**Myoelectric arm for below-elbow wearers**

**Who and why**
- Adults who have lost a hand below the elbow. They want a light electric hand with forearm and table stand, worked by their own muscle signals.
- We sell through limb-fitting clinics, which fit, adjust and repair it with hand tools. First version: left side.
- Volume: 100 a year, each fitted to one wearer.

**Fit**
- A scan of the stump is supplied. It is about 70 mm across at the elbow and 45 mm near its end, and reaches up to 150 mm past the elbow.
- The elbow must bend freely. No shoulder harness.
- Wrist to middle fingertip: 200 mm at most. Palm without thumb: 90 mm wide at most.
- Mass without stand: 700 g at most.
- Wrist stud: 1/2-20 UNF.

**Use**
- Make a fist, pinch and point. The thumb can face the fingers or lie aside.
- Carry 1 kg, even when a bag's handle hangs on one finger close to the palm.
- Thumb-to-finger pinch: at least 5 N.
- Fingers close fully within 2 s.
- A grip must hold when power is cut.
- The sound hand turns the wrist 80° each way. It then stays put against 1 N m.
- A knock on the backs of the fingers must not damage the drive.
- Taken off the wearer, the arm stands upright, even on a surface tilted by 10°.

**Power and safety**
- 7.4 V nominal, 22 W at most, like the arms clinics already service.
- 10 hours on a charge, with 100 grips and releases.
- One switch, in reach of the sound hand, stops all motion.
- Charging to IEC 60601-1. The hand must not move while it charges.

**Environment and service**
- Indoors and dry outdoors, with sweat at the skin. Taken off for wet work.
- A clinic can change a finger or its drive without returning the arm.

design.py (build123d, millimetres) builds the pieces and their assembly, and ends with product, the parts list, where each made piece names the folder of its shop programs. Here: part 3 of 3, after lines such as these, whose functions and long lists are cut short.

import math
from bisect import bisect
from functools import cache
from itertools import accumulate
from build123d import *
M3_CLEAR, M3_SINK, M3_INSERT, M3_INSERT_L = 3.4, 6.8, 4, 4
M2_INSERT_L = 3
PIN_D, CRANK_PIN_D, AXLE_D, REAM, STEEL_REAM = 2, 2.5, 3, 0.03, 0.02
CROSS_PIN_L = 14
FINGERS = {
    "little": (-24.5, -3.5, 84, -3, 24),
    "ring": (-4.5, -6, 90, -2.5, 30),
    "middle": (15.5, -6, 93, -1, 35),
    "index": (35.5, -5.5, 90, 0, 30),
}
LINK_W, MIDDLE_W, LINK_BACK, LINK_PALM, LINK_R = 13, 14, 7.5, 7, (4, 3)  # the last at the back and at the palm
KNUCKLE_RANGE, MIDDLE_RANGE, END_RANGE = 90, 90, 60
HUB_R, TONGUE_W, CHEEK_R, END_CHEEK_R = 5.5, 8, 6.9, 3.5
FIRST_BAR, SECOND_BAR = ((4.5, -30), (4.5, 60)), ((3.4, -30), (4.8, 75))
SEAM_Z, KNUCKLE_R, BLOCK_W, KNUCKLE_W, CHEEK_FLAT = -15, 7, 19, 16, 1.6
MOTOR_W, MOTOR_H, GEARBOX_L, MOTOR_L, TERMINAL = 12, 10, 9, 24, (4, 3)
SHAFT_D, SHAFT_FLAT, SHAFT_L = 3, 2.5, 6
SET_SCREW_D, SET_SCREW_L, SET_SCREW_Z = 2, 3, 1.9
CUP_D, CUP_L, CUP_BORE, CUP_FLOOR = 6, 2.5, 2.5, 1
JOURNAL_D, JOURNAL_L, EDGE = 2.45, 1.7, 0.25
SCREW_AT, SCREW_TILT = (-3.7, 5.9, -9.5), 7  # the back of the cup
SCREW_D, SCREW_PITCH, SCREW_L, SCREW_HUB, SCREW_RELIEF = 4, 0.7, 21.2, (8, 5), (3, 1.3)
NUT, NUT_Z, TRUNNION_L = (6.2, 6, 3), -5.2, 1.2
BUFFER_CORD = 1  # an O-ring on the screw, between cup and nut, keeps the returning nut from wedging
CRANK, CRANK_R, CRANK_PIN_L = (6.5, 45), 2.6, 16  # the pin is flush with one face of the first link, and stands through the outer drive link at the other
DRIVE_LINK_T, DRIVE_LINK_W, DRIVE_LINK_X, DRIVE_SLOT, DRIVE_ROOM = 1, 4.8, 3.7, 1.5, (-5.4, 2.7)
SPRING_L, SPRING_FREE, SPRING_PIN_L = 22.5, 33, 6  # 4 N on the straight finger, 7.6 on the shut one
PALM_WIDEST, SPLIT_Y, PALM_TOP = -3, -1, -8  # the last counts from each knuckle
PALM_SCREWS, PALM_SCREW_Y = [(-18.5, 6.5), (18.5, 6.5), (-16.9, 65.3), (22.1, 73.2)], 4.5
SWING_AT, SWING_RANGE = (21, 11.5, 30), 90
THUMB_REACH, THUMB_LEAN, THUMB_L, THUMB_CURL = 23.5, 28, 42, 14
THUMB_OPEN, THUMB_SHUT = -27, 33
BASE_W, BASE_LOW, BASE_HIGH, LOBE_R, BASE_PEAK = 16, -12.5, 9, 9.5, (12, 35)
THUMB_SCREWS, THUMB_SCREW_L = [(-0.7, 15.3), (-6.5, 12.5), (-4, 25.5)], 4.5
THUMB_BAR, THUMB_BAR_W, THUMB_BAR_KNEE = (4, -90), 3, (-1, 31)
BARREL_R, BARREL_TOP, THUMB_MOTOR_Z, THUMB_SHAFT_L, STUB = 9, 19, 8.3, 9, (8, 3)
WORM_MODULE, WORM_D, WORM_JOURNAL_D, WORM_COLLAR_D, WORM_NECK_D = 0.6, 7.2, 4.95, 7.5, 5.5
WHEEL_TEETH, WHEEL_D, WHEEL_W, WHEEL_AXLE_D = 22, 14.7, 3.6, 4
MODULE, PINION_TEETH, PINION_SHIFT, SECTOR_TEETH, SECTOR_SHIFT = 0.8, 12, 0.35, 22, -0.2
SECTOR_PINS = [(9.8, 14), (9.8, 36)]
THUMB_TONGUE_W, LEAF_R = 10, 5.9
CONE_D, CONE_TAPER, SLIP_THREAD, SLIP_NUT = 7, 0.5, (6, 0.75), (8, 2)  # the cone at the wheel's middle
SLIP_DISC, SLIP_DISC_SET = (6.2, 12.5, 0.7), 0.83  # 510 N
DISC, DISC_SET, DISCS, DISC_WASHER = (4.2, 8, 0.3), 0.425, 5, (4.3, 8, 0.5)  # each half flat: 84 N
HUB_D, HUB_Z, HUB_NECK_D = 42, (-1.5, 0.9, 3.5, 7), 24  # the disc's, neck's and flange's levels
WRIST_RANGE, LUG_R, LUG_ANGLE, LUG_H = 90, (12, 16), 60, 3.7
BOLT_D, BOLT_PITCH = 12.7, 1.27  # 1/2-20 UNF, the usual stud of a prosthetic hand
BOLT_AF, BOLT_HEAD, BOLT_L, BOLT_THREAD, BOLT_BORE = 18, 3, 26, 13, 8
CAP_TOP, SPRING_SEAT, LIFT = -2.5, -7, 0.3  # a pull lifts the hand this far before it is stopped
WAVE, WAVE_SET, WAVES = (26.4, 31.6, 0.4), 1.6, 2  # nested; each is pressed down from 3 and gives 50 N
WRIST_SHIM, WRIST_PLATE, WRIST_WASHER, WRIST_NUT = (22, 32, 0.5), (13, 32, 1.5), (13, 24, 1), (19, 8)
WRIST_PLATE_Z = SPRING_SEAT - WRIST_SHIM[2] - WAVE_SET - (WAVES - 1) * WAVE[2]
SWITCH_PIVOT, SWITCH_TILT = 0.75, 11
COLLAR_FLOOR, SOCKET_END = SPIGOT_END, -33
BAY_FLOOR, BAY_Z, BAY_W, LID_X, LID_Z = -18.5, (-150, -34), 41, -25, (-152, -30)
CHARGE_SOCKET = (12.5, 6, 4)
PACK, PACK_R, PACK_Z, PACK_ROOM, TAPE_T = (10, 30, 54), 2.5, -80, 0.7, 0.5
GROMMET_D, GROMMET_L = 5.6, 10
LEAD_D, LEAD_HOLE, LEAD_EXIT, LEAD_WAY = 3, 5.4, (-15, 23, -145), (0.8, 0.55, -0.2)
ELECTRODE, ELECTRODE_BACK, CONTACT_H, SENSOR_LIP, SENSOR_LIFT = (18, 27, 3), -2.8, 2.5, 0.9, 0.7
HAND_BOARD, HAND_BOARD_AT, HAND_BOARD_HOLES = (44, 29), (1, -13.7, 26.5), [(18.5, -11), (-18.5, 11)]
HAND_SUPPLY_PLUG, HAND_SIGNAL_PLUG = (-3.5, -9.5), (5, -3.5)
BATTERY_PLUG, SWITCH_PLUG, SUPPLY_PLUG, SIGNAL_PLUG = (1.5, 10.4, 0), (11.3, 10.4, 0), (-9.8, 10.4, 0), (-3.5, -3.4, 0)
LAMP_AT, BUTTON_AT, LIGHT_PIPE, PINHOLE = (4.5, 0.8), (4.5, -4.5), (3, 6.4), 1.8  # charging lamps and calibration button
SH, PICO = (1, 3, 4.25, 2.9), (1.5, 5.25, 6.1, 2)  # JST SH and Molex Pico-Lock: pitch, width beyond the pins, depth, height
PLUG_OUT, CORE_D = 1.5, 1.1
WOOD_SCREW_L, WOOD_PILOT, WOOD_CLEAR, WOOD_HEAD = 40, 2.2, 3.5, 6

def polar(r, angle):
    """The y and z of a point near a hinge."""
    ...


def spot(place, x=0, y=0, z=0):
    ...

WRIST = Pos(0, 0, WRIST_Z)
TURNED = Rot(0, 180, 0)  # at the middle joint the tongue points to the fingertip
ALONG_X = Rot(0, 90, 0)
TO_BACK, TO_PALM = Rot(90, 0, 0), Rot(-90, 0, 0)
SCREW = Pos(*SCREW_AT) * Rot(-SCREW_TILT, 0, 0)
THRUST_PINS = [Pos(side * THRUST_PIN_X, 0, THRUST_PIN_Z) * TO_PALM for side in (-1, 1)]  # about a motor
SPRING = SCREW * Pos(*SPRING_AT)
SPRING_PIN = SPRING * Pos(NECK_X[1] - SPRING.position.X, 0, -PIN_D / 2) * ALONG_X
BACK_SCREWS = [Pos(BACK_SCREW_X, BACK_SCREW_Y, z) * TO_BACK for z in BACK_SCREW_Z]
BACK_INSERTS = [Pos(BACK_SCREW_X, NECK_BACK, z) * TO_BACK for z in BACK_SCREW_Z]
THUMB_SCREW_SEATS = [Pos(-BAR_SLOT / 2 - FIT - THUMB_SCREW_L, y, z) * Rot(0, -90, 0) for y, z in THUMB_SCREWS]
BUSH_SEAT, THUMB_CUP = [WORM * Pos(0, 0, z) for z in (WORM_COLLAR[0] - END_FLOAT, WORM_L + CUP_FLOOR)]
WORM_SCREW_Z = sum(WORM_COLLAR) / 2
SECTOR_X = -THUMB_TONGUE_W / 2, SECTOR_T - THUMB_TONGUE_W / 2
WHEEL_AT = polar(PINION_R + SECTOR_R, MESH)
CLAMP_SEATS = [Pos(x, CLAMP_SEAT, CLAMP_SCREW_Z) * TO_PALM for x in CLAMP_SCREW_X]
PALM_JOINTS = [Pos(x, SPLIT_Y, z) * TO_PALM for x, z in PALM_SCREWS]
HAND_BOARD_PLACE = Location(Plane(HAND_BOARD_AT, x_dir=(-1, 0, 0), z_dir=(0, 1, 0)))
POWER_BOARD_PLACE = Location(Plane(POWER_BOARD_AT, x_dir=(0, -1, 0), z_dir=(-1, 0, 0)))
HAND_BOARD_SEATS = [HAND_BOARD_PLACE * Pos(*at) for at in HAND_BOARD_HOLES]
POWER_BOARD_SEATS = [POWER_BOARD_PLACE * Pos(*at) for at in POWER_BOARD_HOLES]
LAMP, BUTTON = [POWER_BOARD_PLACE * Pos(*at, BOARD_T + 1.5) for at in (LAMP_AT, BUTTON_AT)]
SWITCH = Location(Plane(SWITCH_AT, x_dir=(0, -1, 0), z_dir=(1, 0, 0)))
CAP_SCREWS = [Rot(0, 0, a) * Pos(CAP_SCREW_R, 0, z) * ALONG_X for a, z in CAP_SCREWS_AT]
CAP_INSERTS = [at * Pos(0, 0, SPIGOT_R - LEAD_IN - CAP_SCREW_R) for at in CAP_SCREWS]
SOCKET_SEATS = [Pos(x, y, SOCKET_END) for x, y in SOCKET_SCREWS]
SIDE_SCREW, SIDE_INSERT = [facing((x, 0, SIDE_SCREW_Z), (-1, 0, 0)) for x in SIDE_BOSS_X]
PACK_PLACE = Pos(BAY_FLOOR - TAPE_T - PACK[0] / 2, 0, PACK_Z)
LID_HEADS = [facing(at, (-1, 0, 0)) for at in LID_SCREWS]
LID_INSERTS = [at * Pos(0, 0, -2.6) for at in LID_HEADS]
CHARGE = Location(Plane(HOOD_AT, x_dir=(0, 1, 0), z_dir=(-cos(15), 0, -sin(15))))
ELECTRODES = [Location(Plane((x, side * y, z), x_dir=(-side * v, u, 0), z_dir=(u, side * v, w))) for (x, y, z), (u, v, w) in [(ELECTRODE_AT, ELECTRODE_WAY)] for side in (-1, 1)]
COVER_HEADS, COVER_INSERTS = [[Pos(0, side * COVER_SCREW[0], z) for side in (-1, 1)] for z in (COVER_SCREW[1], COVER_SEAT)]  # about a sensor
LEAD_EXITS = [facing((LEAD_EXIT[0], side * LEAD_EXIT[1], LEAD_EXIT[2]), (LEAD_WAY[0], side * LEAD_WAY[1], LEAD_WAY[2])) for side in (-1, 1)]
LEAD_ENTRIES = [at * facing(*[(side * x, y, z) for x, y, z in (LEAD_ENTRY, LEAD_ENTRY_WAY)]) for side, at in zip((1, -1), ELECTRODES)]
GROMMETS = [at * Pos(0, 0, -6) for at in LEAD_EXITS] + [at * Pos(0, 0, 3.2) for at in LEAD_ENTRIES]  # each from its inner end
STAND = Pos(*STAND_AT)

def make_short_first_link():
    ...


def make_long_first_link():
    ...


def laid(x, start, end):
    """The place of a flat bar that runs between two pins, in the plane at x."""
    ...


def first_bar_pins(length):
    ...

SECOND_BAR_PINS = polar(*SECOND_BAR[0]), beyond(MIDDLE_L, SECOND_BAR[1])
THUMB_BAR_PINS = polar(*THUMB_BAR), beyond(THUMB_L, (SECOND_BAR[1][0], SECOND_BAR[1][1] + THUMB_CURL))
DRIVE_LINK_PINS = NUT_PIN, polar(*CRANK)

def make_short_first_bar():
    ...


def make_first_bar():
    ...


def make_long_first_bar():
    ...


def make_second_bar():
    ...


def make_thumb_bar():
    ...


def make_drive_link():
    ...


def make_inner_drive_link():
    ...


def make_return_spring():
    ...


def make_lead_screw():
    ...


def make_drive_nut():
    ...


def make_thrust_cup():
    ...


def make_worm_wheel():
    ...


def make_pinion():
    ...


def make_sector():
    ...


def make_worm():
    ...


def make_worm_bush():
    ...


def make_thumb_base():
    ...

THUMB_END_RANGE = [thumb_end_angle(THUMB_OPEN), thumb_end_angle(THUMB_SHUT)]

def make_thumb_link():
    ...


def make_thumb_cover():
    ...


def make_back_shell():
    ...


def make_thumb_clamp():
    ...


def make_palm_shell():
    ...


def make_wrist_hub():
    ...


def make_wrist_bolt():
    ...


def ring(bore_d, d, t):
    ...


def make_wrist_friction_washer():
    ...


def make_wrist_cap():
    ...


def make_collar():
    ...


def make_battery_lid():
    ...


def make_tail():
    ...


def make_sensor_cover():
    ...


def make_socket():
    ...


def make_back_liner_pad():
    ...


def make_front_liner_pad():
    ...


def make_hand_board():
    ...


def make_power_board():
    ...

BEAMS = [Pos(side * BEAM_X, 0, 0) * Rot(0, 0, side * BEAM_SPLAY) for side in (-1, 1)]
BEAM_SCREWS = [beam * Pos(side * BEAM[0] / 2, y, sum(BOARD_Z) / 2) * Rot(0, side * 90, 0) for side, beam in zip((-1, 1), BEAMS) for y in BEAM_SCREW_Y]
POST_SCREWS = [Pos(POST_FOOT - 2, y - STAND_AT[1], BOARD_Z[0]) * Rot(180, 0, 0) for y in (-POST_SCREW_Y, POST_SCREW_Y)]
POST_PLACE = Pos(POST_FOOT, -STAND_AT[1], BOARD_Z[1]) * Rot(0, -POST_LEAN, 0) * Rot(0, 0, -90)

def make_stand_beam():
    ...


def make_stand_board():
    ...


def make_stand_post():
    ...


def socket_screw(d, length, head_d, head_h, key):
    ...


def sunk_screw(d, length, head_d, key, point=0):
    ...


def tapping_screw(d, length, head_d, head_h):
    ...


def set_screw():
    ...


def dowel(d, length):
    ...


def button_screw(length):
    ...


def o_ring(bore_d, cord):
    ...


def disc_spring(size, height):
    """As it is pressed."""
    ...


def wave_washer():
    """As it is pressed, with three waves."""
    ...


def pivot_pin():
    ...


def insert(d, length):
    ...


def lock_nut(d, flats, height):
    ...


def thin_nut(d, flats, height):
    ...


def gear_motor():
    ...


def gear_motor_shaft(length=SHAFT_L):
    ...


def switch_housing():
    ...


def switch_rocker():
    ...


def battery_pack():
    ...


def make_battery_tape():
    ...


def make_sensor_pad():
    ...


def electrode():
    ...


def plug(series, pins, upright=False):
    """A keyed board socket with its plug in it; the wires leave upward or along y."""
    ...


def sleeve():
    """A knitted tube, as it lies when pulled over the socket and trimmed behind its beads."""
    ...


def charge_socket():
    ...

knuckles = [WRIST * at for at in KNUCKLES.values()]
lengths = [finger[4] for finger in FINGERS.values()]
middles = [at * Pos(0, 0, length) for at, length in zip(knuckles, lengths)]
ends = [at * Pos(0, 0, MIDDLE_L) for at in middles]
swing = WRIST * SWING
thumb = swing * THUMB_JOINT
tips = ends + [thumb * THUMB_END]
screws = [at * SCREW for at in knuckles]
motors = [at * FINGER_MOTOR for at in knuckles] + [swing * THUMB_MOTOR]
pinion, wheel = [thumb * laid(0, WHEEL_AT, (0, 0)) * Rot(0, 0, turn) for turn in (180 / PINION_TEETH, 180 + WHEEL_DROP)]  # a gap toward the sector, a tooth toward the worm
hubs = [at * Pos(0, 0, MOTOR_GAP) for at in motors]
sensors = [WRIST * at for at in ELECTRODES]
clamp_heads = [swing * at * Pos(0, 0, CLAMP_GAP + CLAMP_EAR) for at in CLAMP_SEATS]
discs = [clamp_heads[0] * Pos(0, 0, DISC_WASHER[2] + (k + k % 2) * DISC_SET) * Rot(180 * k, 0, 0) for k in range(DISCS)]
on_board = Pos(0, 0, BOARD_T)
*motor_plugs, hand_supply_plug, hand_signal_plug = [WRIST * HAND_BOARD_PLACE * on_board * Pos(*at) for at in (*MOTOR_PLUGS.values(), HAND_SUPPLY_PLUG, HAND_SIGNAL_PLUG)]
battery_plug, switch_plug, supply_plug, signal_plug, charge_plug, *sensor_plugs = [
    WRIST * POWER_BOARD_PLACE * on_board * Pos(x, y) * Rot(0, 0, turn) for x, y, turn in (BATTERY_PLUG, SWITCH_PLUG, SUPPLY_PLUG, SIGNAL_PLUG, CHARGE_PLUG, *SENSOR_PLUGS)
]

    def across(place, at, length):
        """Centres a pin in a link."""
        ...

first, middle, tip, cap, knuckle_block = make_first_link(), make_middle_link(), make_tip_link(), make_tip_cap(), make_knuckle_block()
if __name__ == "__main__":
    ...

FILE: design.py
    first_bar, second_bar, drive_link, lead_screw, drive_nut, cup = make_first_bar(), make_second_bar(), make_drive_link(), make_lead_screw(), make_drive_nut(), make_thrust_cup()
    motor, shaft, grub, sensor, beam, buffer = gear_motor(), gear_motor_shaft(), set_screw(), electrode(), make_stand_beam(), o_ring(SCREW_D, BUFFER_CORD)
    joint_pin, bar_pin, cross_pin, axle = dowel(PIN_D, MIDDLE_W), dowel(PIN_D, TONGUE_W), dowel(PIN_D, CROSS_PIN_L), dowel(AXLE_D, KNUCKLE_W)
    crank_pin, sector_pin = dowel(CRANK_PIN_D, CRANK_PIN_L), dowel(CRANK_PIN_D, THUMB_TONGUE_W)
    grommet, disc, wave, sensor_pad = ring(LEAD_D, GROMMET_D, GROMMET_L), disc_spring(DISC, DISC_SET), wave_washer(), make_sensor_pad()
    inner_link, return_spring, spring_pin, long_pin, sensor_cover = make_inner_drive_link(), make_return_spring(), dowel(PIN_D, SPRING_PIN_L), dowel(PIN_D, KNUCKLE_W), make_sensor_cover()
    m2_insert, m3_insert = insert(2, M2_INSERT_L), insert(3, M3_INSERT_L)
    sunk_m2, sunk_m3, cap_m2, cap_m3 = sunk_screw(2, 6, 4.48, 1.3), sunk_screw(3, 8, 6.72, 2), socket_screw(2, 10, 3.8, 2, 1.5), socket_screw(3, 8, 5.5, 3, 2.5)
    short_m2, tapping, small_tapping = socket_screw(2, 4, 3.8, 2, 1.5), tapping_screw(2.2, 6.5, 4.2, 1.8), tapping_screw(1.7, THUMB_SCREW_L, 3.2, 1.3)
    wood_screw = sunk_screw(3, WOOD_SCREW_L, WOOD_HEAD, 2, 3.6)

    assembly = Compound(children=[
        WRIST * make_socket(),  # Socket-1
        WRIST * sleeve(),  # Sleeve-1
        WRIST * make_back_liner_pad(),  # Back liner pad-1
        WRIST * make_front_liner_pad(),  # Front liner pad-1
        *[at * Pos(0, 0, ELECTRODE_BACK) * sensor for at in sensors],  # Muscle sensor
        *[at * Pos(0, 0, ELECTRODE_BACK) * sensor_pad for at in sensors],  # Sensor pad
        *[at * sensor_cover for at in sensors],  # Sensor cover
        *[at * head * sunk_m2 for at in sensors for head in COVER_HEADS],  # Sensor cover screw
        *[at * bush * m2_insert for at in sensors for bush in COVER_INSERTS],  # Sensor cover insert
        WRIST * make_collar(),  # Collar-1
        WRIST * make_tail(),  # Tail-1
        WRIST * make_battery_lid(),  # Battery lid-1
        WRIST * LAMP * dowel(*LIGHT_PIPE),  # Light pipe-1
        WRIST * CHARGE * charge_socket(),  # Charging socket-1
        WRIST * PACK_PLACE * battery_pack(),  # Battery-1
        WRIST * Pos(BAY_FLOOR, 0, PACK_Z) * Rot(0, -90, 0) * Rot(0, 0, 90) * make_battery_tape(),  # Battery tape-1
        WRIST * POWER_BOARD_PLACE * make_power_board(),  # Power board-1
        battery_plug * plug(PICO, 3),  # Battery plug-1
        switch_plug * plug(PICO, 2),  # Switch plug-1
        supply_plug * plug(PICO, 4),  # Supply plug-1
        signal_plug * plug(SH, 4),  # Signal plug-1
        charge_plug * plug(SH, 2),  # Charging plug-1
        *[at * plug(SH, 3) for at in sensor_plugs],  # Sensor plug
        *[WRIST * at * grommet for at in GROMMETS],  # Lead grommet
        WRIST * make_wrist_cap(),  # Wrist cap-1
        WRIST * SWITCH * switch_housing(),  # Main switch-1
        WRIST * SWITCH * Pos(0, 0, SWITCH_PIVOT) * Rot(0, -SWITCH_TILT, 0) * switch_rocker(),  # Main switch rocker-1
        WRIST * Pos(0, 0, CAP_TOP) * make_wrist_friction_washer(),  # Wrist friction washer-1
        WRIST * make_wrist_hub(),  # Wrist hub-1
        WRIST * Pos(0, 0, HUB_Z[3] - BOLT_HEAD) * make_wrist_bolt(),  # Wrist bolt-1
        WRIST * Pos(0, 0, SPRING_SEAT - WRIST_SHIM[2]) * ring(*WRIST_SHIM),  # Wrist shim-1
        *[WRIST * Pos(0, 0, WRIST_PLATE_Z + k * WAVE[2]) * wave for k in range(WAVES)],  # Wrist wave spring
        WRIST * Pos(0, 0, WRIST_PLATE_Z - WRIST_PLATE[2]) * ring(*WRIST_PLATE),  # Wrist pressure plate-1
        WRIST * Pos(0, 0, WRIST_PLATE_Z - WRIST_PLATE[2] - WRIST_WASHER[2]) * ring(*WRIST_WASHER),  # Wrist thrust washer-1
        WRIST * Pos(0, 0, WRIST_PLATE_Z - WRIST_PLATE[2] - WRIST_WASHER[2]) * Rot(180, 0, 0) * lock_nut(BOLT_D, *WRIST_NUT),  # Wrist nut-1
        WRIST * make_back_shell(),  # Back shell-1
        WRIST * make_palm_shell(),  # Palm shell-1
        WRIST * HAND_BOARD_PLACE * make_hand_board(),  # Hand board-1
        *[at * plug(SH, 2, True) for at in motor_plugs],  # Motor plug
        hand_supply_plug * plug(PICO, 2),  # Hand supply plug-1
        hand_signal_plug * plug(SH, 4, True),  # Hand signal plug-1
        *[at * knuckle_block for at in knuckles],  # Knuckle block
        knuckles[0] * make_short_first_link(),  # Short first finger link-1
        *[at * first for at in knuckles[1::2]],  # First finger link
        knuckles[2] * make_long_first_link(),  # Long first finger link-1
        *[at * middle for at in middles],  # Middle finger link
        *[at * tip for at in tips],  # Fingertip link
        *[at * cap for at in tips],  # Fingertip cap

        knuckles[0] * laid(0, *first_bar_pins(lengths[0])) * make_short_first_bar(),  # Short first bar-1
        *[at * laid(0, *first_bar_pins(lengths[1])) * first_bar for at in knuckles[1::2]],  # First bar
        knuckles[2] * laid(0, *first_bar_pins(lengths[2])) * make_long_first_bar(),  # Long first bar-1
        *[at * laid(0, *SECOND_BAR_PINS) * second_bar for at in middles],  # Second bar
        *[at * laid(SCREW_AT[0] - DRIVE_LINK_X, *DRIVE_LINK_PINS) * drive_link for at in knuckles],  # Drive link
        *[at * laid(SCREW_AT[0] + DRIVE_LINK_X, *DRIVE_LINK_PINS) * inner_link for at in knuckles],  # Inner drive link
        *[at * SPRING * return_spring for at in knuckles],  # Return spring
        *[at * SPRING_PIN * TURNED * spring_pin for at in knuckles],  # Seat pin
        *[at * Pos(0, 0, NUT_Z) * drive_nut for at in screws],  # Drive nut
        *[at * Pos(0, 0, -CUP_L - BUFFER_CORD / 2) * buffer for at in screws],  # Nut buffer
        *[at * lead_screw for at in hubs[:4]],  # Lead screw
        *[at * cup for at in screws + [swing * THUMB_CUP]],  # Thrust cup
        *[at * motor for at in motors[:4]],  # Gear motor
        *[at * shaft for at in motors[:4]],  # Gear motor shaft
        motors[4] * motor,  # Thumb gear motor-1
        motors[4] * gear_motor_shaft(THUMB_SHAFT_L),  # Thumb gear motor shaft-1
        *[at * Pos(0, SHAFT_FLAT - SHAFT_D / 2 + SET_SCREW_L, z) * TO_PALM * grub for at, z in zip(hubs, 4 * [SET_SCREW_Z] + [WORM_SCREW_Z])],  # Hub set screw
        *[at * pin * Pos(0, 0, -CROSS_PIN_L / 2) * cross_pin for at in motors[:4] for pin in THRUST_PINS],  # Thrust pin
        *[motors[4] * pin * Pos(0, 0, -BASE_W / 2) * long_pin for pin in THRUST_PINS],  # Thumb thrust pin
        *[across(at, (0, 0), KNUCKLE_W) * axle for at in knuckles],  # Knuckle pin
        *[at * Pos(LINK_W / 2 - CRANK_PIN_L, *polar(*CRANK)) * ALONG_X * crank_pin for at in knuckles],  # Crank pin
        *[across(at, polar(*FIRST_BAR[0]), KNUCKLE_W) * long_pin for at in knuckles],  # Anchor pin
        *[across(at, (0, 0), MIDDLE_W) * joint_pin for at in middles + tips],  # Joint pin
        *[across(at, polar(*FIRST_BAR[1]), MIDDLE_W) * joint_pin for at in middles],  # Joint pin
        *[across(at, polar(*SECOND_BAR[0]), TONGUE_W) * bar_pin for at in middles],  # Bar pin
        *[across(at, polar(*SECOND_BAR[1]), TONGUE_W) * bar_pin for at in tips],  # Bar pin
        swing * make_thumb_base(),  # Thumb base-1
        thumb * make_thumb_link(),  # Thumb link-1
        thumb * make_thumb_cover(),  # Thumb cover-1
        thumb * laid(0, *THUMB_BAR_PINS) * make_thumb_bar(),  # Thumb bar-1
        thumb * make_sector(),  # Thumb sector-1
        pinion * make_pinion(),  # Thumb pinion-1
        wheel * make_worm_wheel(),  # Thumb worm wheel-1
        wheel * Pos(0, 0, WHEEL_W / 2) * disc_spring(SLIP_DISC, SLIP_DISC_SET),  # Slip disc spring-1
        wheel * Pos(0, 0, WHEEL_W / 2 + SLIP_DISC_SET) * thin_nut(SLIP_THREAD[0], *SLIP_NUT),  # Slip nut-1
        swing * BUSH_SEAT * make_worm_bush(),  # Worm bush-1
        hubs[4] * make_worm(),  # Thumb worm-1
        swing * Pos(THUMB_REACH, -BASE_W / 2, 0) * TO_BACK * pivot_pin(),  # Thumb pivot pin-1
        across(thumb, WHEEL_AT, BASE_W) * dowel(WHEEL_AXLE_D, BASE_W),  # Pinion axle-1
        across(thumb, polar(*THUMB_BAR), BASE_W) * long_pin,  # Thumb anchor pin-1
        *[across(thumb, polar(*pin), THUMB_TONGUE_W) * sector_pin for pin in SECTOR_PINS],  # Sector pin
        swing * make_thumb_clamp(),  # Thumb clamp-1
        *[swing * at * m3_insert for at in CLAMP_SEATS],  # Clamp insert
        clamp_heads[0] * ring(*DISC_WASHER),  # Clamp washer-1
        *[at * disc for at in discs],  # Clamp disc spring
        discs[-1] * Pos(0, 0, DISC_SET) * button_screw(10),  # Clamp setting screw-1
        clamp_heads[1] * button_screw(8),  # Clamp screw-1
        *[at * screw * sunk_m2 for at in knuckles for screw in BACK_SCREWS],  # Back screw
        *[at * bush * m2_insert for at in knuckles for bush in BACK_INSERTS],  # Knuckle insert
        *[WRIST * at * Pos(0, 0, PALM_SCREW_Y - SPLIT_Y) * cap_m2 for at in PALM_JOINTS],  # Palm screw
        *[WRIST * at * m2_insert for at in PALM_JOINTS],  # Palm insert
        *[WRIST * at * on_board * short_m2 for at in HAND_BOARD_SEATS],  # Hand board screw
        *[WRIST * at * m2_insert for at in HAND_BOARD_SEATS],  # Hand board insert
        *[WRIST * at * on_board * tapping for at in POWER_BOARD_SEATS],  # Power board screw
        *[thumb * at * small_tapping for at in THUMB_SCREW_SEATS],  # Thumb cover screw
        *[WRIST * at * sunk_m3 for at in CAP_SCREWS],  # Wrist screw
        *[WRIST * at * m3_insert for at in CAP_INSERTS],  # Wrist insert
        *[WRIST * at * sunk_m2 for at in LID_HEADS + [SIDE_SCREW]],  # Shell screw
        *[WRIST * at * m2_insert for at in LID_INSERTS + [SIDE_INSERT]],  # Shell insert
        *[WRIST * at * Pos(0, 0, COLLAR_FLOOR - SOCKET_END) * cap_m3 for at in SOCKET_SEATS],  # Socket screw
        *[WRIST * at * m3_insert for at in SOCKET_SEATS],  # Socket insert
        STAND * make_stand_board(),  # Stand board-1
        *[STAND * at * beam for at in (BEAMS[0] * Rot(0, 0, 180), BEAMS[1])],  # Stand beam
        STAND * POST_PLACE * make_stand_post(),  # Stand post-1
        *[STAND * at * wood_screw for at in BEAM_SCREWS + POST_SCREWS],  # Wood screw
    ])

    CREAM = "#ecdcc0 plastic"
    printed = ["Collar", "Tail", "Battery lid", "Wrist cap", "Wrist hub", "Back shell", "Palm shell", "Knuckle block", "Thumb base", "Thumb link", "Thumb cover", "Thumb clamp", "Sensor cover"]
    flat = ["Short first bar", "First bar", "Long first bar", "Second bar", "Thumb bar", "Drive link", "Inner drive link"]
    GEAR_MOTOR = "micro metal gear motor N20, high power, with spur gearbox {}:1, 6 V, {} rpm, 1.6 A stalled, shaft {} long"
    FINGER_RPM, THUMB_RPM = 590, 310
    ROCKER = "miniature snap-in rocker switch KCD11, unmarked, 1-pole, 3 A"

    def made(folder, material, finish, **more):
        return {"folder": folder, "material": material, "finish": finish, **more}

    def folder_of(name):
        return name.lower().replace(" ", "_")

    def thread(d, pitch, start, end, male=False):
        return {"male": male, "d": d, "pitch": pitch, "from": start, "to": end}

    def set_screw_thread(hub_d, z=SET_SCREW_Z):
        return thread(SET_SCREW_D, 0.4, [0, hub_d / 2, z], [0, SHAFT_D / 2, z])

    pieces = {
        **{name: made(folder_of(name), "ABS", CREAM) for name in printed},
        "Short first finger link": made("short_first_link", "ABS", CREAM),
        "First finger link": made("first_link", "ABS", CREAM),
        "Long first finger link": made("long_first_link", "ABS", CREAM),
        "Middle finger link": made("middle_link", "ABS", CREAM),
        "Fingertip link": made("tip_link", "ABS", CREAM),
        "Fingertip cap": made("tip_cap", "silicone", "#e9e9ec rubber"),
        "Socket": made("socket", "PA12", "#232225 plastic"),
        "Back liner pad": made("back_liner_pad", "foam", "#a9adb2 foam"),
        "Front liner pad": made("front_liner_pad", "foam", "#a9adb2 foam"),
        **{name: made(folder_of(name), "phosphor bronze", "bronze") for name in flat},  # hard-rolled; their eyes run on the hardened pins
        "Thumb sector": made("thumb_sector", "case-hardening steel 16MnCr5", "steel"),
        "Thumb pinion": made("thumb_pinion", "case-hardening steel 16MnCr5", "steel", threads=[thread(*SLIP_THREAD, [0, 0, -SECTOR_X[0]], [0, 0, WHEEL_W / 2 + SLIP_DISC[2]], True)]),
        "Return spring": made("return_spring", "spring steel", "steel"),
        "Lead screw": made("lead_screw", "stainless steel 303", "steel", threads=[
            thread(SCREW_D, SCREW_PITCH, [0, 0, SCREW_L - JOURNAL_L], [0, 0, SCREW_HUB[1] + SCREW_RELIEF[1]], True), set_screw_thread(SCREW_HUB[0]),
        ]),
        "Drive nut": made("drive_nut", "phosphor bronze", "bronze", threads=[thread(SCREW_D, SCREW_PITCH, [0, 0, NUT[2] / 2], [0, 0, -NUT[2] / 2])]),
        "Thumb worm": made("thumb_worm", "case-hardening steel 16MnCr5", "steel", threads=[set_screw_thread(WORM_COLLAR_D, WORM_SCREW_Z)]),
        **{name: made(folder_of(name), "phosphor bronze", "bronze") for name in ("Thrust cup", "Worm bush", "Thumb worm wheel")},
        "Wrist bolt": made("wrist_bolt", "aluminium 6061-T6", "aluminium", threads=[thread(BOLT_D, BOLT_PITCH, [0, 0, -BOLT_L], [0, 0, BOLT_THREAD - BOLT_L], True)]),
        "Wrist friction washer": made("wrist_friction_washer", "rubber", "#8a5a3c rubber"),
        **{name: made(folder_of(name), "foam", "grey foam") for name in ("Battery tape", "Sensor pad")},
        "Hand board": made("hand_board", "FR4", "green plastic"),
        "Power board": made("power_board", "FR4", "green plastic"),  # both boards are lacquered, and their plugs filled with insulating grease
        **{name: made(folder_of(name), "pine", "pine") for name in ("Stand board", "Stand beam", "Stand post")},
        "Sleeve": {"bought": "seamless stretch-knit arm sleeve, nylon and elastane, 1 mm thick", "material": "fabric", "finish": "#332f33 fabric", "grams": 22},
        **{
            name + part: {"bought": GEAR_MOTOR.format(*rating), "material": "steel", "finish": finish, "grams": grams}
            for name, rating in (("Gear motor", (50, FINGER_RPM, SHAFT_L)), ("Thumb gear motor", (100, THUMB_RPM, THUMB_SHAFT_L)))
            for part, finish, grams in (("", "zinc steel", 8.5), (" shaft", "steel", 1.5))
        },
        "Main switch": {"bought": ROCKER, "material": "pa66", "finish": "black plastic", "grams": 1.4},
        "Main switch rocker": {"bought": ROCKER, "material": "pa66", "finish": "black plastic", "grams": 0.5},
        "Battery": {"bought": "lithium polymer battery pack 2S, 7.4 V 0.8 Ah, 4 A, with protection, balancer and thermistor, 10 x 30 x 54", "material": "cells in shrink sleeve", "finish": "blue plastic", "grams": 34},
        "Muscle sensor": {"bought": "dry EMG sensor module with three steel contacts, 3.3 V 2 mA, smoothed output", "material": "ABS", "finish": "#b9a98a plastic", "grams": 4.5},
        "Charging socket": {"bought": "magnetic charging socket, 12 V 1 A, 2 contacts of 1.2 set diagonally, 4 x 3.8 apart, made to order with the adapter's plug", "material": "pa66", "finish": "black plastic", "grams": 1.2},
        "Light pipe": {"bought": "light pipe 3 x 6.4, clear", "material": "PC", "finish": "clear", "grams": 0.05},
        **{
            f"{name} plug": {"bought": f"{kind} board connector with its plug", "material": "pa66", "finish": "white plastic", "grams": grams}
            for name, kind, grams in (
                ("Motor", "JST SH 2-pin upright, 1 A", 0.1), ("Hand signal", "JST SH 4-pin upright, 1 A", 0.2), ("Signal", "JST SH 4-pin, 1 A", 0.2),
                ("Charging", "JST SH 2-pin, 1 A", 0.1), ("Sensor", "JST SH 3-pin, 1 A", 0.1),
                ("Battery", "Molex Pico-Lock 1.5 3-pin, 3 A", 0.2), ("Switch", "Molex Pico-Lock 1.5 2-pin, 3.5 A", 0.2),
                ("Supply", "Molex Pico-Lock 1.5 4-pin, 3 A", 0.3), ("Hand supply", "Molex Pico-Lock 1.5 2-pin, 3.5 A", 0.2),
            )
        },
        "Wrist shim": {"bought": "shim ring DIN 988 22 x 32 x 0.5, stainless", "material": "stainless steel 304", "finish": "steel", "grams": 1.7},
        "Wrist wave spring": {"bought": "wave spring washer for bearing 6201, 31.6 x 26.4 x 0.4, 50 N, stainless", "material": "stainless spring steel 301", "finish": "steel", "grams": 0.75, "flexible": True},
        "Wrist pressure plate": {"bought": "large washer 13 x 32 x 1.5, stainless", "material": "stainless steel 304", "finish": "steel", "grams": 8},
        "Wrist thrust washer": {"bought": "PTFE washer 13 x 24 x 1", "material": "PTFE", "finish": "white plastic", "grams": 0.7},
        "Wrist nut": {"bought": "thin nylon-insert lock nut 1/2-20 UNF", "material": "steel", "finish": "zinc steel", "grams": 10, "threads": [thread(BOLT_D, BOLT_PITCH, [0, 0, 0], [0, 0, WRIST_NUT[1]])]},
        "Clamp disc spring": {"bought": "disc spring DIN 2093 B, 8 x 4.2 x 0.3, 118 N, stainless", "material": "stainless spring steel 301", "finish": "steel", "grams": 0.09, "flexible": True},
        "Slip disc spring": {"bought": "disc spring DIN 2093 A, 12.5 x 6.2 x 0.7, 660 N, stainless", "material": "stainless spring steel 301", "finish": "steel", "grams": 0.5, "flexible": True},
        "Slip nut": {  # with thread locker
            "bought": "thin panel nut M6x0.75, hexagon 8, 2 thick, brass", "material": "brass C360", "finish": "brass", "grams": 0.5, "threads": [thread(*SLIP_THREAD, [0, 0, 0], [0, 0, SLIP_NUT[1]])],
        },
        "Clamp washer": {"bought": "small washer ISO 7092 4.3 x 8 x 0.5, stainless", "material": "stainless steel 304", "finish": "steel", "grams": 0.14},
        "Thumb pivot pin": {"bought": "hardened and ground dowel pin with head 5.5, 3 m6 x 16, stainless", "material": "stainless steel 420", "finish": "steel", "grams": 1.1},
        **{  # pressed flush by a flat ram
            name: {"bought": f"hardened dowel pin {d} m6 x {length}, stainless, ISO 8734", "material": "stainless steel 420", "finish": "steel", "grams": round(0.006 * d * d * length, 2)}
            for name, d, length in (
                ("Joint pin", PIN_D, MIDDLE_W), ("Anchor pin", PIN_D, KNUCKLE_W), ("Bar pin", PIN_D, TONGUE_W), ("Thrust pin", PIN_D, CROSS_PIN_L), ("Seat pin", PIN_D, SPRING_PIN_L),
                ("Thumb anchor pin", PIN_D, BASE_W), ("Thumb thrust pin", PIN_D, BASE_W),
                ("Crank pin", CRANK_PIN_D, CRANK_PIN_L), ("Sector pin", CRANK_PIN_D, THUMB_TONGUE_W), ("Knuckle pin", AXLE_D, KNUCKLE_W), ("Pinion axle", WHEEL_AXLE_D, BASE_W),
            )
        },
        "Lead grommet": {"bought": "slit push-in rubber grommet 3 x 5.6 x 10", "material": "rubber", "finish": "black rubber", "grams": 0.2},
        "Nut buffer": {"bought": f"ORING {SCREW_D}x{BUFFER_CORD}"},  # NBR, 70 Shore A
        "Thumb cover screw": {"bought": f"TAPPING 1.7x{THUMB_SCREW_L}"},
        "Hub set screw": {"bought": "ISO4026 M2x3"},  # on the shaft's flat, with thread locker
        "Clamp setting screw": {"bought": "ISO7380 M3x10"},  # with thread locker
        "Clamp screw": {"bought": "ISO7380 M3x8"},
        **{name: {"bought": "ISO10642 M2x6", "finish": "blackened steel"} for name in ("Back screw", "Shell screw", "Sensor cover screw")},
        "Wrist screw": {"bought": "ISO10642 M3x8", "finish": "blackened steel"},
        "Palm screw": {"bought": "ISO4762 M2x10"},
        "Socket screw": {"bought": "ISO4762 M3x8"},
        "Hand board screw": {"bought": "ISO4762 M2x4"},
        "Power board screw": {"bought": "TAPPING 2.2x6.5"},
        **{name: {"bought": "INSERT M2x3"} for name in ("Knuckle insert", "Palm insert", "Hand board insert", "Shell insert", "Sensor cover insert")},
        **{name: {"bought": "INSERT M3x4"} for name in ("Socket insert", "Wrist insert", "Clamp insert")},
        "Wood screw": {"bought": f"WOOD 3x{WOOD_SCREW_L}"},
    }

    def xyz(place, x=0, y=0, z=0):
        return list(spot(place, x, y, z))

    def way(place, x=0, y=0, z=0):
        return list((spot(place, x, y, z) - place.position).normalized())

    def some(piece, *numbers):
        return [f"{piece}-{n}" for n in numbers]

    def put(copies, place=None, heading=None, travel=20):
        step = {"put": [copies] if isinstance(copies, str) else copies}
        return step if place is None else {**step, "from": way(place, *heading), "travel": travel}

    def steer(copy, place, *moves):
        return {"put": [copy], "path": [list(spot(place, *move) - place.position) for move in moves]}

    def each(copies, places, travel=20):
        return [put(copy, place, Z, travel) for copy, place in zip(copies, places)]

    def hinge(name, on, moves, place, axis, span=None, **more):
        return {"name": name, "type": "hinge", "on": on, "moves": moves, "at": xyz(place), "axis": way(place, *axis), **({"range": span} if span else {}), **more}

    def loop(bar_body, link, place, pin):
        return {"between": [bar_body, link], "at": xyz(place, 0, *pin), "axis": way(place, *MX)}

    def cable(d, finish, *points):
        return {"d": d, "finish": finish, "through": [[owner, xyz(place, *point), way(place, *heading)] for owner, place, point, heading in points]}

    X, Y, Z, MX, MY, MZ = (1, 0, 0), (0, 1, 0), (0, 0, 1), (-1, 0, 0), (0, -1, 0), (0, 0, -1)
    FIRST_LINKS = ["Short first finger link-1", "First finger link-1", "Long first finger link-1", "First finger link-2"]
    FIRST_BARS = ["Short first bar-1", "First bar-1", "Long first bar-1", "First bar-2"]
    shut_crank = spot(SCREW.inverse(), 0, *polar(CRANK[0], CRANK[1] + KNUCKLE_RANGE))
    STROKE = NUT_Z - shut_crank.Z + math.sqrt(math.dist(*DRIVE_LINK_PINS) ** 2 - shut_crank.Y**2)
    FINGER_TORQUE, THUMB_TORQUE = (0.021, 0.045), (0.041, 0.087)  # N m at the gearbox: rated, and at the bridge's current limit
    FINGER_RATIO, THUMB_RATIO = STROKE / SCREW_PITCH * 360 / KNUCKLE_RANGE, WHEEL_TEETH * SECTOR_TEETH / PINION_TEETH
    RETURN_TORQUE = 0.03  # N m that the spring takes at the knuckle
    SCREW_EFFICIENCY, WORM_EFFICIENCY = 0.22, 0.33  # greased, with the cup and the pins; under a half, so a grip holds with the current off

    def drive(joint, by, torque, ratio, efficiency, rpm, spring=0):
        rated, peak = [round(t * ratio * efficiency - spring, 2) for t in torque]
        return {"joint": joint, "by": by, "rated": rated, "peak": peak, "speed": round(6 * rpm / ratio), "brake": False}

    HAND_PLUGS = [*some("Motor plug", *range(1, 6)), "Hand supply plug-1", "Hand signal plug-1"]
    POWER_PLUGS = ["Battery plug-1", "Switch plug-1", "Supply plug-1", "Signal plug-1", "Charging plug-1", *some("Sensor plug", 1, 2)]
    BACK_SHELL_INSERTS = [*some("Palm insert", 1, 2, 3, 4), *some("Hand board insert", 1, 2)]
    LINER = ["Back liner pad-1", "Front liner pad-1"]
    CLAMP_STACK = ["Clamp washer-1", *some("Clamp disc spring", *range(1, DISCS + 1))]
    WRIST_STACK = ["Wrist shim-1", *some("Wrist wave spring", *range(1, WAVES + 1)), "Wrist pressure plate-1", "Wrist thrust washer-1", "Wrist nut-1"]
    THUMB_PINS = ["Thumb pivot pin-1", "Thumb anchor pin-1", "Pinion axle-1", *some("Thumb thrust pin", 1, 2)]
    WORM_BEARINGS, SLIP_STACK = ["Thrust cup-5", "Worm bush-1"], ["Thumb worm wheel-1", "Slip disc spring-1", "Slip nut-1"]

    bodies = {
        "forearm": [],
        "switch rocker": ["Main switch rocker-1"],
        "hand": [
            "Wrist hub-1", "Wrist bolt-1", "Wrist nut-1", "Back shell-1", "Palm shell-1", "Hand board-1", *some("Hand board screw", 1, 2), *BACK_SHELL_INSERTS, *HAND_PLUGS,
            "Thumb clamp-1", "Clamp screw-1", "Clamp setting screw-1", *some("Clamp insert", 1, 2), *CLAMP_STACK,
            *[copy for piece in ("Back screw", "Knuckle insert", "Thrust pin") for copy in some(piece, *range(1, 9))],
            *[copy for piece in ("Knuckle block", "Knuckle pin", "Anchor pin", "Seat pin", "Thrust cup", "Nut buffer", "Gear motor", "Palm screw") for copy in some(piece, 1, 2, 3, 4)],
        ],
        "thumb base": ["Thumb base-1", "Thumb gear motor-1", *WORM_BEARINGS, *THUMB_PINS],
        "thumb worm": ["Thumb worm-1", "Thumb gear motor shaft-1", "Hub set screw-5"],
        "thumb pinion": ["Thumb pinion-1", *SLIP_STACK],
        "thumb link": ["Thumb link-1", "Thumb cover-1", "Thumb sector-1", "Joint pin-9", *some("Sector pin", 1, 2), *some("Thumb cover screw", 1, 2, 3)],
        "thumb bar": ["Thumb bar-1"],
        "thumb tip": ["Fingertip link-5", "Fingertip cap-5", "Bar pin-9"],
    }
    joints = [
        hinge("main switch", "forearm", "switch rocker", WRIST * SWITCH * Pos(0, 0, SWITCH_PIVOT), Y, [0, 2 * SWITCH_TILT], holds_by=["Main switch rocker-1", "Main switch-1"]),
        hinge("wrist", "forearm", "hand", WRIST, Z, [-WRIST_RANGE, WRIST_RANGE], holds_by=["Wrist friction washer-1", "Wrist hub-1"]),
        hinge("thumb swing", "hand", "thumb base", swing, Z, [0, SWING_RANGE], holds_by=["Thumb clamp-1", "Thumb base-1"]),
        hinge("thumb flexion", "thumb base", "thumb link", thumb, MX, [THUMB_OPEN, THUMB_SHUT], after={"thumb swing": SWING_RANGE}),  # spread, it closes on the side of the palm instead
        hinge("thumb end joint", "thumb link", "thumb tip", tips[4], MX, THUMB_END_RANGE),
        hinge("thumb bar", "thumb base", "thumb bar", thumb * Pos(0, *THUMB_BAR_PINS[0]), MX),
        hinge("thumb pinion", "thumb base", "thumb pinion", pinion, MZ),
        hinge("thumb worm", "thumb base", "thumb worm", hubs[4], Z),
    ]
    stops = [
        *[{"joint": "wrist", "at": side * WRIST_RANGE, "between": ["Wrist hub-1", "Wrist cap-1"]} for side in (-1, 1)],
        *[{"joint": "thumb swing", "at": end, "between": ["Thumb base-1", "Palm shell-1"]} for end in (0, SWING_RANGE)],
        *[{"joint": "thumb flexion", "at": end, "between": ["Thumb link-1", "Thumb base-1"]} for end in (THUMB_OPEN, THUMB_SHUT)],
        *[{"joint": "thumb end joint", "at": end, "between": ["Fingertip link-5", "Thumb link-1"]} for end in THUMB_END_RANGE],
    ]
    loops = [loop("thumb bar", "thumb tip", thumb, THUMB_BAR_PINS[1])]
    couples = [
        {"follows": "thumb pinion", "drive": "thumb flexion", "ratio": -SECTOR_TEETH / PINION_TEETH, "between": ["Thumb pinion-1", "Thumb sector-1"]},
        {"follows": "thumb worm", "drive": "thumb pinion", "ratio": -WHEEL_TEETH, "between": ["Thumb worm-1", "Thumb worm wheel-1"]},
    ]
    joins = [
        *[[copy, "Socket-1", "glue"] for copy in LINER],
        *[[copy, "Hand board-1", "solder"] for copy in HAND_PLUGS],
        *[[copy, "Power board-1", "solder"] for copy in POWER_PLUGS],
        *[[f"Lead grommet-{n}", host, "press"] for n, host in enumerate(("Collar-1", "Collar-1", "Socket-1", "Socket-1"), 1)],  # they grip the leads; without them the plugs pass
        *[[f"Sensor pad-{n}", f"Muscle sensor-{n}", "glue"] for n in (1, 2)],  # self-adhesive
        ["Tail-1", "Collar-1", "glue"], ["Charging socket-1", "Tail-1", "glue"], ["Battery tape-1", "Collar-1", "glue"], ["Battery-1", "Battery tape-1", "glue"],  # the tape sticks on both sides
        ["Main switch-1", "Wrist cap-1", "snap"], ["Wrist friction washer-1", "Wrist cap-1", "glue"], ["Light pipe-1", "Battery lid-1", "glue"],
        *[[f"Fingertip cap-{n}", f"Fingertip link-{n}", "snap"] for n in range(1, 6)],  # stretched on until its bead drops into the groove
        *[[f"Bar pin-{n + 4}", f"Fingertip link-{n}", "press"] for n in range(1, 6)],
        *[[copy, "Thumb base-1", "press"] for copy in THUMB_PINS + WORM_BEARINGS],
        *[[copy, host, "press"] for copy in some("Sector pin", 1, 2) for host in ("Thumb link-1", "Thumb sector-1")],
        ["Joint pin-9", "Thumb link-1", "press"],
        # All inserts are knurled and melted in with a hot tip, not pressed cold
        *[[copy, "Back shell-1", "press"] for copy in BACK_SHELL_INSERTS],
        *[[copy, "Palm shell-1", "press"] for copy in some("Clamp insert", 1, 2)],
        *[[copy, "Wrist cap-1", "press"] for copy in some("Wrist insert", 1, 2, 3)],
        *[[copy, "Collar-1", "press"] for copy in some("Shell insert", 1, 2)],
        *[[copy, "Socket-1", "press"] for copy in (*some("Socket insert", 1, 2, 3), "Shell insert-3", *some("Sensor cover insert", 1, 2, 3, 4))],
        ["Socket-1", "Stand post-1", "rests"],
    ]
    drives, springs, order, cables = [], [], [], []

    for n, (finger, link, first_tie, knuckle, mid, end, screw) in enumerate(zip(FINGERS, FIRST_LINKS, FIRST_BARS, knuckles, middles, ends, screws), 1):
        near, far, last = f"{finger} first link", f"{finger} middle link", f"{finger} tip"
        near_bar, far_bar, pull, nut, spindle = [f"{finger} {part}" for part in ("first bar", "second bar", "drive links", "nut", "screw")]
        knuckle_block, middle_link, tip_link = f"Knuckle block-{n}", f"Middle finger link-{n}", f"Fingertip link-{n}"
        inserts, thrust = [some(piece, 2 * n - 1, 2 * n) for piece in ("Knuckle insert", "Thrust pin")]
        pulls = [f"Inner drive link-{n}", f"Drive link-{n}"]
        gear_motor_parts = [f"Gear motor-{n}", f"Gear motor shaft-{n}"]
        bodies |= {
            near: [link, f"Crank pin-{n}", f"Bar pin-{n}"],
            far: [middle_link, *some("Joint pin", n, n + 4, n + 9)],
            last: [tip_link, f"Fingertip cap-{n}", f"Bar pin-{n + 4}"],
            near_bar: [first_tie],
            far_bar: [f"Second bar-{n}"],
            pull: pulls,
            nut: [f"Drive nut-{n}"],
            spindle: [f"Lead screw-{n}", gear_motor_parts[1], f"Hub set screw-{n}"],
        }
        joints += [
            hinge(f"{finger} knuckle", "hand", near, knuckle, MX, [0, KNUCKLE_RANGE]),
            hinge(f"{finger} middle joint", near, far, mid, MX, [0, MIDDLE_RANGE]),
            hinge(f"{finger} end joint", far, last, end, MX, [0, END_RANGE]),
            hinge(near_bar, "hand", near_bar, knuckle * Pos(0, *polar(*FIRST_BAR[0])), MX),
            hinge(far_bar, near, far_bar, mid * Pos(0, *SECOND_BAR_PINS[0]), MX),
            {"name": nut, "type": "slide", "on": "hand", "moves": nut, "at": xyz(screw, z=NUT_Z), "axis": way(screw, *MZ), "range": [0, STROKE]},
            hinge(pull, nut, pull, screw * Pos(0, 0, NUT_Z), MX),
            hinge(spindle, "hand", spindle, hubs[n - 1], Z),
        ]
        loops += [loop(pull, near, knuckle, polar(*CRANK)), loop(near_bar, far, mid, polar(*FIRST_BAR[1])), loop(far_bar, last, mid, SECOND_BAR_PINS[1])]
        couples.append({"follows": spindle, "drive": nut, "ratio": 360 / SCREW_PITCH, "between": [f"Lead screw-{n}", f"Drive nut-{n}"]})
        stops += [
            *[{"joint": f"{finger} knuckle", "at": at, "between": [link, knuckle_block]} for at in (0, KNUCKLE_RANGE)],
            {"joint": f"{finger} middle joint", "at": 0, "between": [middle_link, link]},
            *[{"joint": f"{finger} end joint", "at": at, "between": [tip_link, middle_link]} for at in (0, END_RANGE)],
        ]
        joins += [[copy, knuckle_block, "press"] for copy in (f"Knuckle pin-{n}", f"Anchor pin-{n}", f"Seat pin-{n}", f"Thrust cup-{n}", *thrust, *inserts)]
        joins += [[copy, link, "press"] for copy in bodies[near][1:]] + [[copy, middle_link, "press"] for copy in bodies[far][1:]]
        springs.append({"copy": f"Return spring-{n}", "from": ["hand", xyz(knuckle * SPRING)], "to": [pull, xyz(knuckle * SPRING, z=SPRING_L)]})
        drives.append(drive(f"{finger} knuckle", gear_motor_parts, FINGER_TORQUE, FINGER_RATIO, SCREW_EFFICIENCY, FINGER_RPM, RETURN_TORQUE))
        order += [
            {"group": f"{finger} drive", "steps": [put(f"Lead screw-{n}"), put(f"Drive nut-{n}", screw, Z), put(f"Nut buffer-{n}", screw, Z), put(pulls[0], screw, X), put(pulls[1], screw, MX)]},
            {"group": f"{finger} finger", "steps": [
                put(knuckle_block), put(inserts, knuckle, MY), put(f"Thrust cup-{n}", screw, MZ, 40), put(f"@{finger} drive", screw, MZ, 55),
                put(f"Return spring-{n}", screw, MZ, 40), put(f"Seat pin-{n}", knuckle, X), put(thrust, knuckle, MX), put(gear_motor_parts, screw, MZ), put(f"Hub set screw-{n}", hubs[n - 1], Y),
                put(link, knuckle, Z), put([f"Knuckle pin-{n}", f"Crank pin-{n}"], knuckle, MX),
                put(first_tie, knuckle, Z, 45), put(f"Anchor pin-{n}", knuckle, X), put(f"Second bar-{n}", knuckle, Z), put(f"Bar pin-{n}", knuckle, X),
                steer(middle_link, knuckle, (0, 0.5, 2), (0, 1.7, 4), (0, 2, 14), (0, 0, 15)), put(some("Joint pin", n, n + 9), knuckle, X),
                put(tip_link, knuckle, Z), put([f"Joint pin-{n + 4}", f"Bar pin-{n + 4}"], knuckle, X), put(f"Fingertip cap-{n}", knuckle, Z, 25),
            ]},
        ]
    drives.append(drive("thumb flexion", ["Thumb gear motor-1", "Thumb gear motor shaft-1"], THUMB_TORQUE, THUMB_RATIO, WORM_EFFICIENCY, THUMB_RPM))

    # Rails: the 2S pack gives 7.4 V through a 3 A fuse and the main switch. The controller caps its current at 2.4 A, and starts the thumb after the fingers.
    # A medical adapter (IEC 60601-1, two means of patient protection) brings 10 V at 0.26 A by the magnetic socket, through a resettable fuse, and shuts the motor rail off;
    # two lamps show charging and full. Each board makes its own 3.3 V (20 mA) for controller or sensors.
    # Motors: a DRV8833 half each on the hand board, pulsed down to 6 V and limited to 0.91 A, by a red and a black lead. No brakes or encoders: the rise of the current
    # at the object or at either stop ends a stroke (an opening one at 0.3 A), and screws and worm then hold the grip. A buzzer warns of a low pack.
    # Sensors: three-core shielded leads to the power board. Their two signals and the calibration button go on in the four-core signal lead, beside the two-core supply lead;
    # their plugs at the hand pass the wrist bolt. Switch, battery and supply have plugs of two, three and four ways, so that none fits another's socket on the power board.
    # Stop: the main switch breaks the pack's plus lead, and so all drives.
    def in_hand(*points):
        return [("hand", WRIST, point, heading) for point, heading in points]

    for digit, motor_at, plug_at in zip([*FINGERS, "thumb"], motors, motor_plugs):
        for side, colour in ((1, "red plastic"), (-1, "black plastic")):
            start, end = spot(motor_at, side * TERMINAL[0], 0, 0.5 - MOTOR_L - TERMINAL[1]), spot(plug_at, -0.5 * side, 0, SH[2] + PLUG_OUT)
            run, apart = Vector(end.X - start.X, 0, end.Z - start.Z), side / 2
            if digit == "thumb":  # its loop lets the base swing, and the palm shell lie beside the back shell
                route = [("thumb base", Pos(), tuple(start), (-1, -0.6, 0) if start.X > SWING_AT[0] else (-1, -0.8, 0)), *in_hand(
                    ((12, 7.5 + apart, 64.5), (-1, 0, -0.2)), ((-6, 9 + apart, 58), (-1, 0, -0.5)), ((-18, 10 + apart, 42), MZ), ((-12, 9 + apart, 24), (0.6, -0.2, -1)),
                )]
            else:
                crest = end - run.normalized() * 3 + Vector(0, 3, 0)
                route = [("hand", Pos(), tuple(start), tuple((crest - start).normalized() + Vector(0, 0.3 * (side < 0), -0.3))), ("hand", Pos(), tuple(crest), tuple(run))]
            cables.append(cable(0.8, colour, *route, ("hand", Pos(), tuple(end), MY)))

    def mouth_of(place, series, x=0, inward=False, owner="forearm"):
        return (owner, place, (x, series[2] / 2 + PLUG_OUT, series[3] / 2), MY if inward else Y)

    def in_arm(*points):
        return [("forearm", WRIST, point, heading) for point, heading in points]

    def through_wrist(apart):
        return [*in_arm(
            ((-22.5 + apart, aisle, pack_end + 6), Z), ((-22.5 + apart, aisle, pack_top - 3), Z), ((-22.5 + apart, 6, -38), (0.15, -0.45, 1)),
            ((-10, 0.5, -27.3 - apart), (1, -0.1, 0.05)), ((apart, 0, -19), Z),
        ), *in_hand(((apart, 0, HUB_Z[3]), Z))]

    pack_top, pack_end, aisle = PACK_Z + PACK[2] / 2, PACK_Z - PACK[2] / 2, (PACK[1] + BAY_W) / 4 - 0.5
    for k, colour in ((1, "red plastic"), (-1, "black plastic")):
        pin, x = k * PICO[0] / 2, HAND_BOARD_AT[0] - HAND_SUPPLY_PLUG[0] - k * PICO[0] / 2
        cables.append(cable(
            CORE_D, colour, mouth_of(supply_plug, PICO, pin), *through_wrist(0.9 - k * 0.6),
            *in_hand(((x, -1.5, 24), Z), ((x, -6.5, 29), MY)), mouth_of(hand_supply_plug, PICO, pin, True, "hand"),
        ))

    cables.append(cable(
        1.6, "white plastic", mouth_of(signal_plug, SH), *in_arm(((-26.3, 8, -118), (0, 0.6, 1))), *through_wrist(-1.2),
        *in_hand(((-2, 3, 17), Z)), ("hand", hand_signal_plug, (0, 0, SH[2] + PLUG_OUT), MZ),
    ))
    for k, tab in enumerate((0, 5)):
        x, y = -21 - 1.5 * k, -3.3 - 1.4 * k
        cables.append(cable(
            CORE_D, "red plastic",
            ("forearm", WRIST * SWITCH, (tab, 1.2, -15), Y),
            *in_arm(((4, y, -27), MX), ((-13, y, -27), MX), ((x, y - 1.5, -37), (0, -0.4, -1)), ((x, -aisle, pack_top - 1), MZ), ((x, -aisle, pack_end + 4), MZ)),
            mouth_of(switch_plug, PICO, (k - 0.5) * PICO[0], True),
        ))
    for k, colour in ((1, "red plastic"), (0, "yellow plastic"), (-1, "black plastic")):  # plus, thermistor, minus
        cables.append(cable(CORE_D, colour, *in_arm(((-23.7, -BATTERY_PLUG[0] - k * PICO[0], pack_end), MZ)), mouth_of(battery_plug, PICO, k * PICO[0], True)))
    for x, colour in ((0.5, "red plastic"), (-0.5, "black plastic")):
        cables.append(cable(0.8, colour, ("forearm", WRIST * CHARGE, (x, 0, -CHARGE_SOCKET[2]), (0, way(CHARGE, 0, 1, 0)[2], -0.5)), mouth_of(charge_plug, SH, x, True)))
    for side, leaves, enters, socket_at in zip((-1, 1), LEAD_EXITS, LEAD_ENTRIES, sensor_plugs):
        cables.append(cable(
            LEAD_D, "black rubber",
            ("forearm", WRIST * leaves, (0, 0, -9.5), Z),
            ("forearm", WRIST * leaves, (0, 0, 6), Z),
            *in_arm(((5, side * 40, -157), (0.6, side * 0.45, -0.7))),
            *[("forearm", WRIST * enters, (0, 0, z), MZ) for z in (14, 0)],
        ))
        for k, colour in ((1, "red plastic"), (0, "white plastic"), (-1, "black plastic")):  # its three cores go on in a loop to their plug
            cables.append(cable(
                0.6, colour,
                ("forearm", WRIST * leaves, (0, 0, -9.5), (0, 0, -1)),
                *in_arm(((-24.8 + k * 0.6, side * 16.8, -134), Z), ((-24.8 + k * 0.6, side * 14.6, -126.5), (0, -side, 0))), mouth_of(socket_at, SH, k * SH[0], True),
            ))

    # Wires are laid with their boards: the two wrist leads go through the bolt after its nut is set, before the palm is shut. The steps list none
    out_of_base = (0, *polar(25, -30))
    order += [
        {"group": "thumb slip", "steps": [put("Thumb pinion-1"), *[put(copy, wheel, Z) for copy in SLIP_STACK]]},  # greased, and set with a torque key
        {"group": "thumb link", "steps": [
            put("Thumb link-1"), put("Thumb sector-1", thumb, MX), put(some("Sector pin", 1, 2), thumb, MX), put("Thumb cover-1", thumb, MX), put(some("Thumb cover screw", 1, 2, 3), thumb, MX),
        ]},
        {"group": "thumb", "steps": [
            put("Thumb base-1"), put("Thrust cup-5", swing, Z, 35), put("Thumb worm-1", swing, Z, 35), put("Worm bush-1", swing, Z), put(some("Thumb thrust pin", 1, 2), swing, MY),
            put(["Thumb gear motor-1", "Thumb gear motor shaft-1"], swing, Z, 25), put("Hub set screw-5", hubs[4], Y),
            steer("@thumb slip", thumb, (0, -WHEEL_AT[0], -WHEEL_AT[1]), out_of_base), put("Pinion axle-1", swing, MY),
            steer("@thumb link", thumb, out_of_base), put("Thumb pivot pin-1", swing, MY), steer("Thumb bar-1", thumb, (0, 0, 26), (0, 4, 26)), put("Thumb anchor pin-1", swing, Y),
            put("Fingertip link-5", tips[4], Z), put(["Joint pin-9", "Bar pin-9"], thumb, X), put("Fingertip cap-5", tips[4], Z, 25),
        ]},
        {"group": "palm", "steps": [
            put("Palm shell-1"), put(some("Clamp insert", 1, 2), WRIST, Y), steer("@thumb", WRIST, (0, 0, STUB[1]), (0, 30, 0)),
            *[put(copy, WRIST, Y) for copy in ("Thumb clamp-1", "Clamp screw-1", *CLAMP_STACK, "Clamp setting screw-1")],  # set until the swing takes 1 N m
        ]},
        {"group": "hand board", "steps": [put("Hand board-1"), put(HAND_PLUGS, WRIST, Y)]},
        {"group": "power board", "steps": [put("Power board-1"), put(POWER_PLUGS, WRIST, MX)]},
        {"group": "wrist cap", "steps": [put("Wrist cap-1"), *each(some("Wrist insert", 1, 2, 3), CAP_INSERTS), put("Wrist friction washer-1", WRIST, Z)]},
        {"group": "wrist", "steps": [
            put("Wrist hub-1"), put("Wrist bolt-1", WRIST, Z, 35), put("@wrist cap", WRIST, MZ, 30),
            *[put(copy, WRIST, MZ, 30) for copy in WRIST_STACK],  # the nut is run up until the plate seats, then eased by a quarter turn
            put(["Main switch-1", "Main switch rocker-1"], WRIST, X, 25),
        ]},
        {"group": "hand", "steps": [
            put("Back shell-1"), put(BACK_SHELL_INSERTS, WRIST, Y),
            put("@hand board", WRIST, Y, 30), put(some("Hand board screw", 1, 2), WRIST, Y, 30),
            *[put(f"@{finger} finger", WRIST, Y, 35) for finger in FINGERS], put(some("Back screw", *range(1, 9)), WRIST, MY),
            put("@wrist", WRIST, Y, 50), put("@palm", WRIST, Y, 40), put(some("Palm screw", 1, 2, 3, 4), WRIST, Y, 30),
        ]},
        {"group": "side shell", "steps": [put("Collar-1"), put(some("Shell insert", 1, 2), WRIST, MX), put("Tail-1", WRIST, MZ), put("Charging socket-1", CHARGE, Z)]},
        {"group": "lid", "steps": [put("Battery lid-1"), put("Light pipe-1", WRIST, MX)]},
        {"group": "arm", "steps": [
            put("Socket-1"), put(some("Socket insert", 1, 2, 3), WRIST, Z), put("Shell insert-3", WRIST, MX),
            *[
                put(copies, at, Z) for n, at in enumerate(ELECTRODES, 1)
                for copies in (some("Sensor cover insert", 2 * n - 1, 2 * n), f"Muscle sensor-{n}", f"Sensor pad-{n}", f"Sensor cover-{n}", some("Sensor cover screw", 2 * n - 1, 2 * n))
            ],
            *[put(pad, POST_PLACE, MZ, 140) for pad in LINER],
            {"put": ["Sleeve-1"], "along": "Socket-1"}, *each(some("Lead grommet", 3, 4), GROMMETS[2:]),
            put("@side shell", WRIST, (-1, 0, 1), 60), put(some("Socket screw", 1, 2, 3), WRIST, Z, 40), put("Shell screw-3", WRIST, MX), *each(some("Lead grommet", 1, 2), GROMMETS[:2]),
            put("Battery tape-1", WRIST, MX), put("Battery-1", WRIST, MX), put("@power board", WRIST, MX), put(some("Power board screw", 1, 2), WRIST, MX),
            put("@hand", WRIST, Z, 35), *each(some("Wrist screw", 1, 2, 3), CAP_SCREWS), put("@lid", WRIST, MX), put(some("Shell screw", 1, 2), WRIST, MX),
        ]},
        {"group": "stand", "steps": [
            put("Stand board-1"), put("Stand post-1", STAND, Z), put(some("Wood screw", 5, 6), STAND, MZ, 50),
            put("Stand beam-1", STAND, MX), put("Stand beam-2", STAND, X), *each(some("Wood screw", 1, 2, 3, 4), BEAM_SCREWS, 50),
        ]},
        put("@stand"),
        put("@arm", POST_PLACE, Z, 240),
    ]

    def grasp(thumb_angle, *angles):
        return {"thumb flexion": thumb_angle, **{f"{finger} knuckle": angle for finger, angle in zip(FINGERS, angles)}}

    product = {
        "name": "Myoelectric prosthetic hand with forearm socket",
        "yearly": 100,
        "pieces": pieces,
        "bodies": bodies,
        "joins": joins,
        "joints": joints,
        "stops": stops,
        "loops": loops,
        "couples": couples,
        "springs": springs,
        "drives": drives,
        "tools": [{"on": "Long first finger link-1", "at": xyz(knuckles[2], 0, LINK_PALM, 20), "payload_kg": 1}],  # where a bottle or a bag's handle lies in the fingers
        "cables": cables,
        "order": order,
        "show": [
            {"move": {"wrist": -80, "thumb swing": SWING_RANGE, "thumb flexion": THUMB_OPEN}, "seconds": 1.2},  # open wide
            {"move": grasp(8, 48, 46, 42, 40), "seconds": 1.2},  # power grip
            {"move": grasp(THUMB_OPEN, 0, 0, 0, 0), "seconds": 1.2},
            {"move": grasp(-8, 0, 0, 50, 50), "seconds": 1.2},  # pinch
            {"move": grasp(THUMB_OPEN, 0, 0, 0, 0), "seconds": 1.2},
            {"move": {"wrist": 60, "thumb swing": 0}, "seconds": 0.8},
            {"move": grasp(0, 65, 68, 70, 0), "seconds": 1.4},  # pointing
            {"move": {"wrist": 0, **grasp(0, 0, 0, 0, 0)}, "seconds": 1.4},
        ],
        "tolerances": {"together": [["Thumb link", "Thumb sector"]]},  # the two pins' holes are reamed through both, on a mandrel in the pivot's bore
        # The mass is an estimate: 620 g for the arm, 420 g for its stand.
        "spec": {"grams": 1040, "volts": 7.4, "watts": 22, "run_hours": 10, "mates": [["Wrist bolt-1", "1/2-20"]]},
    }
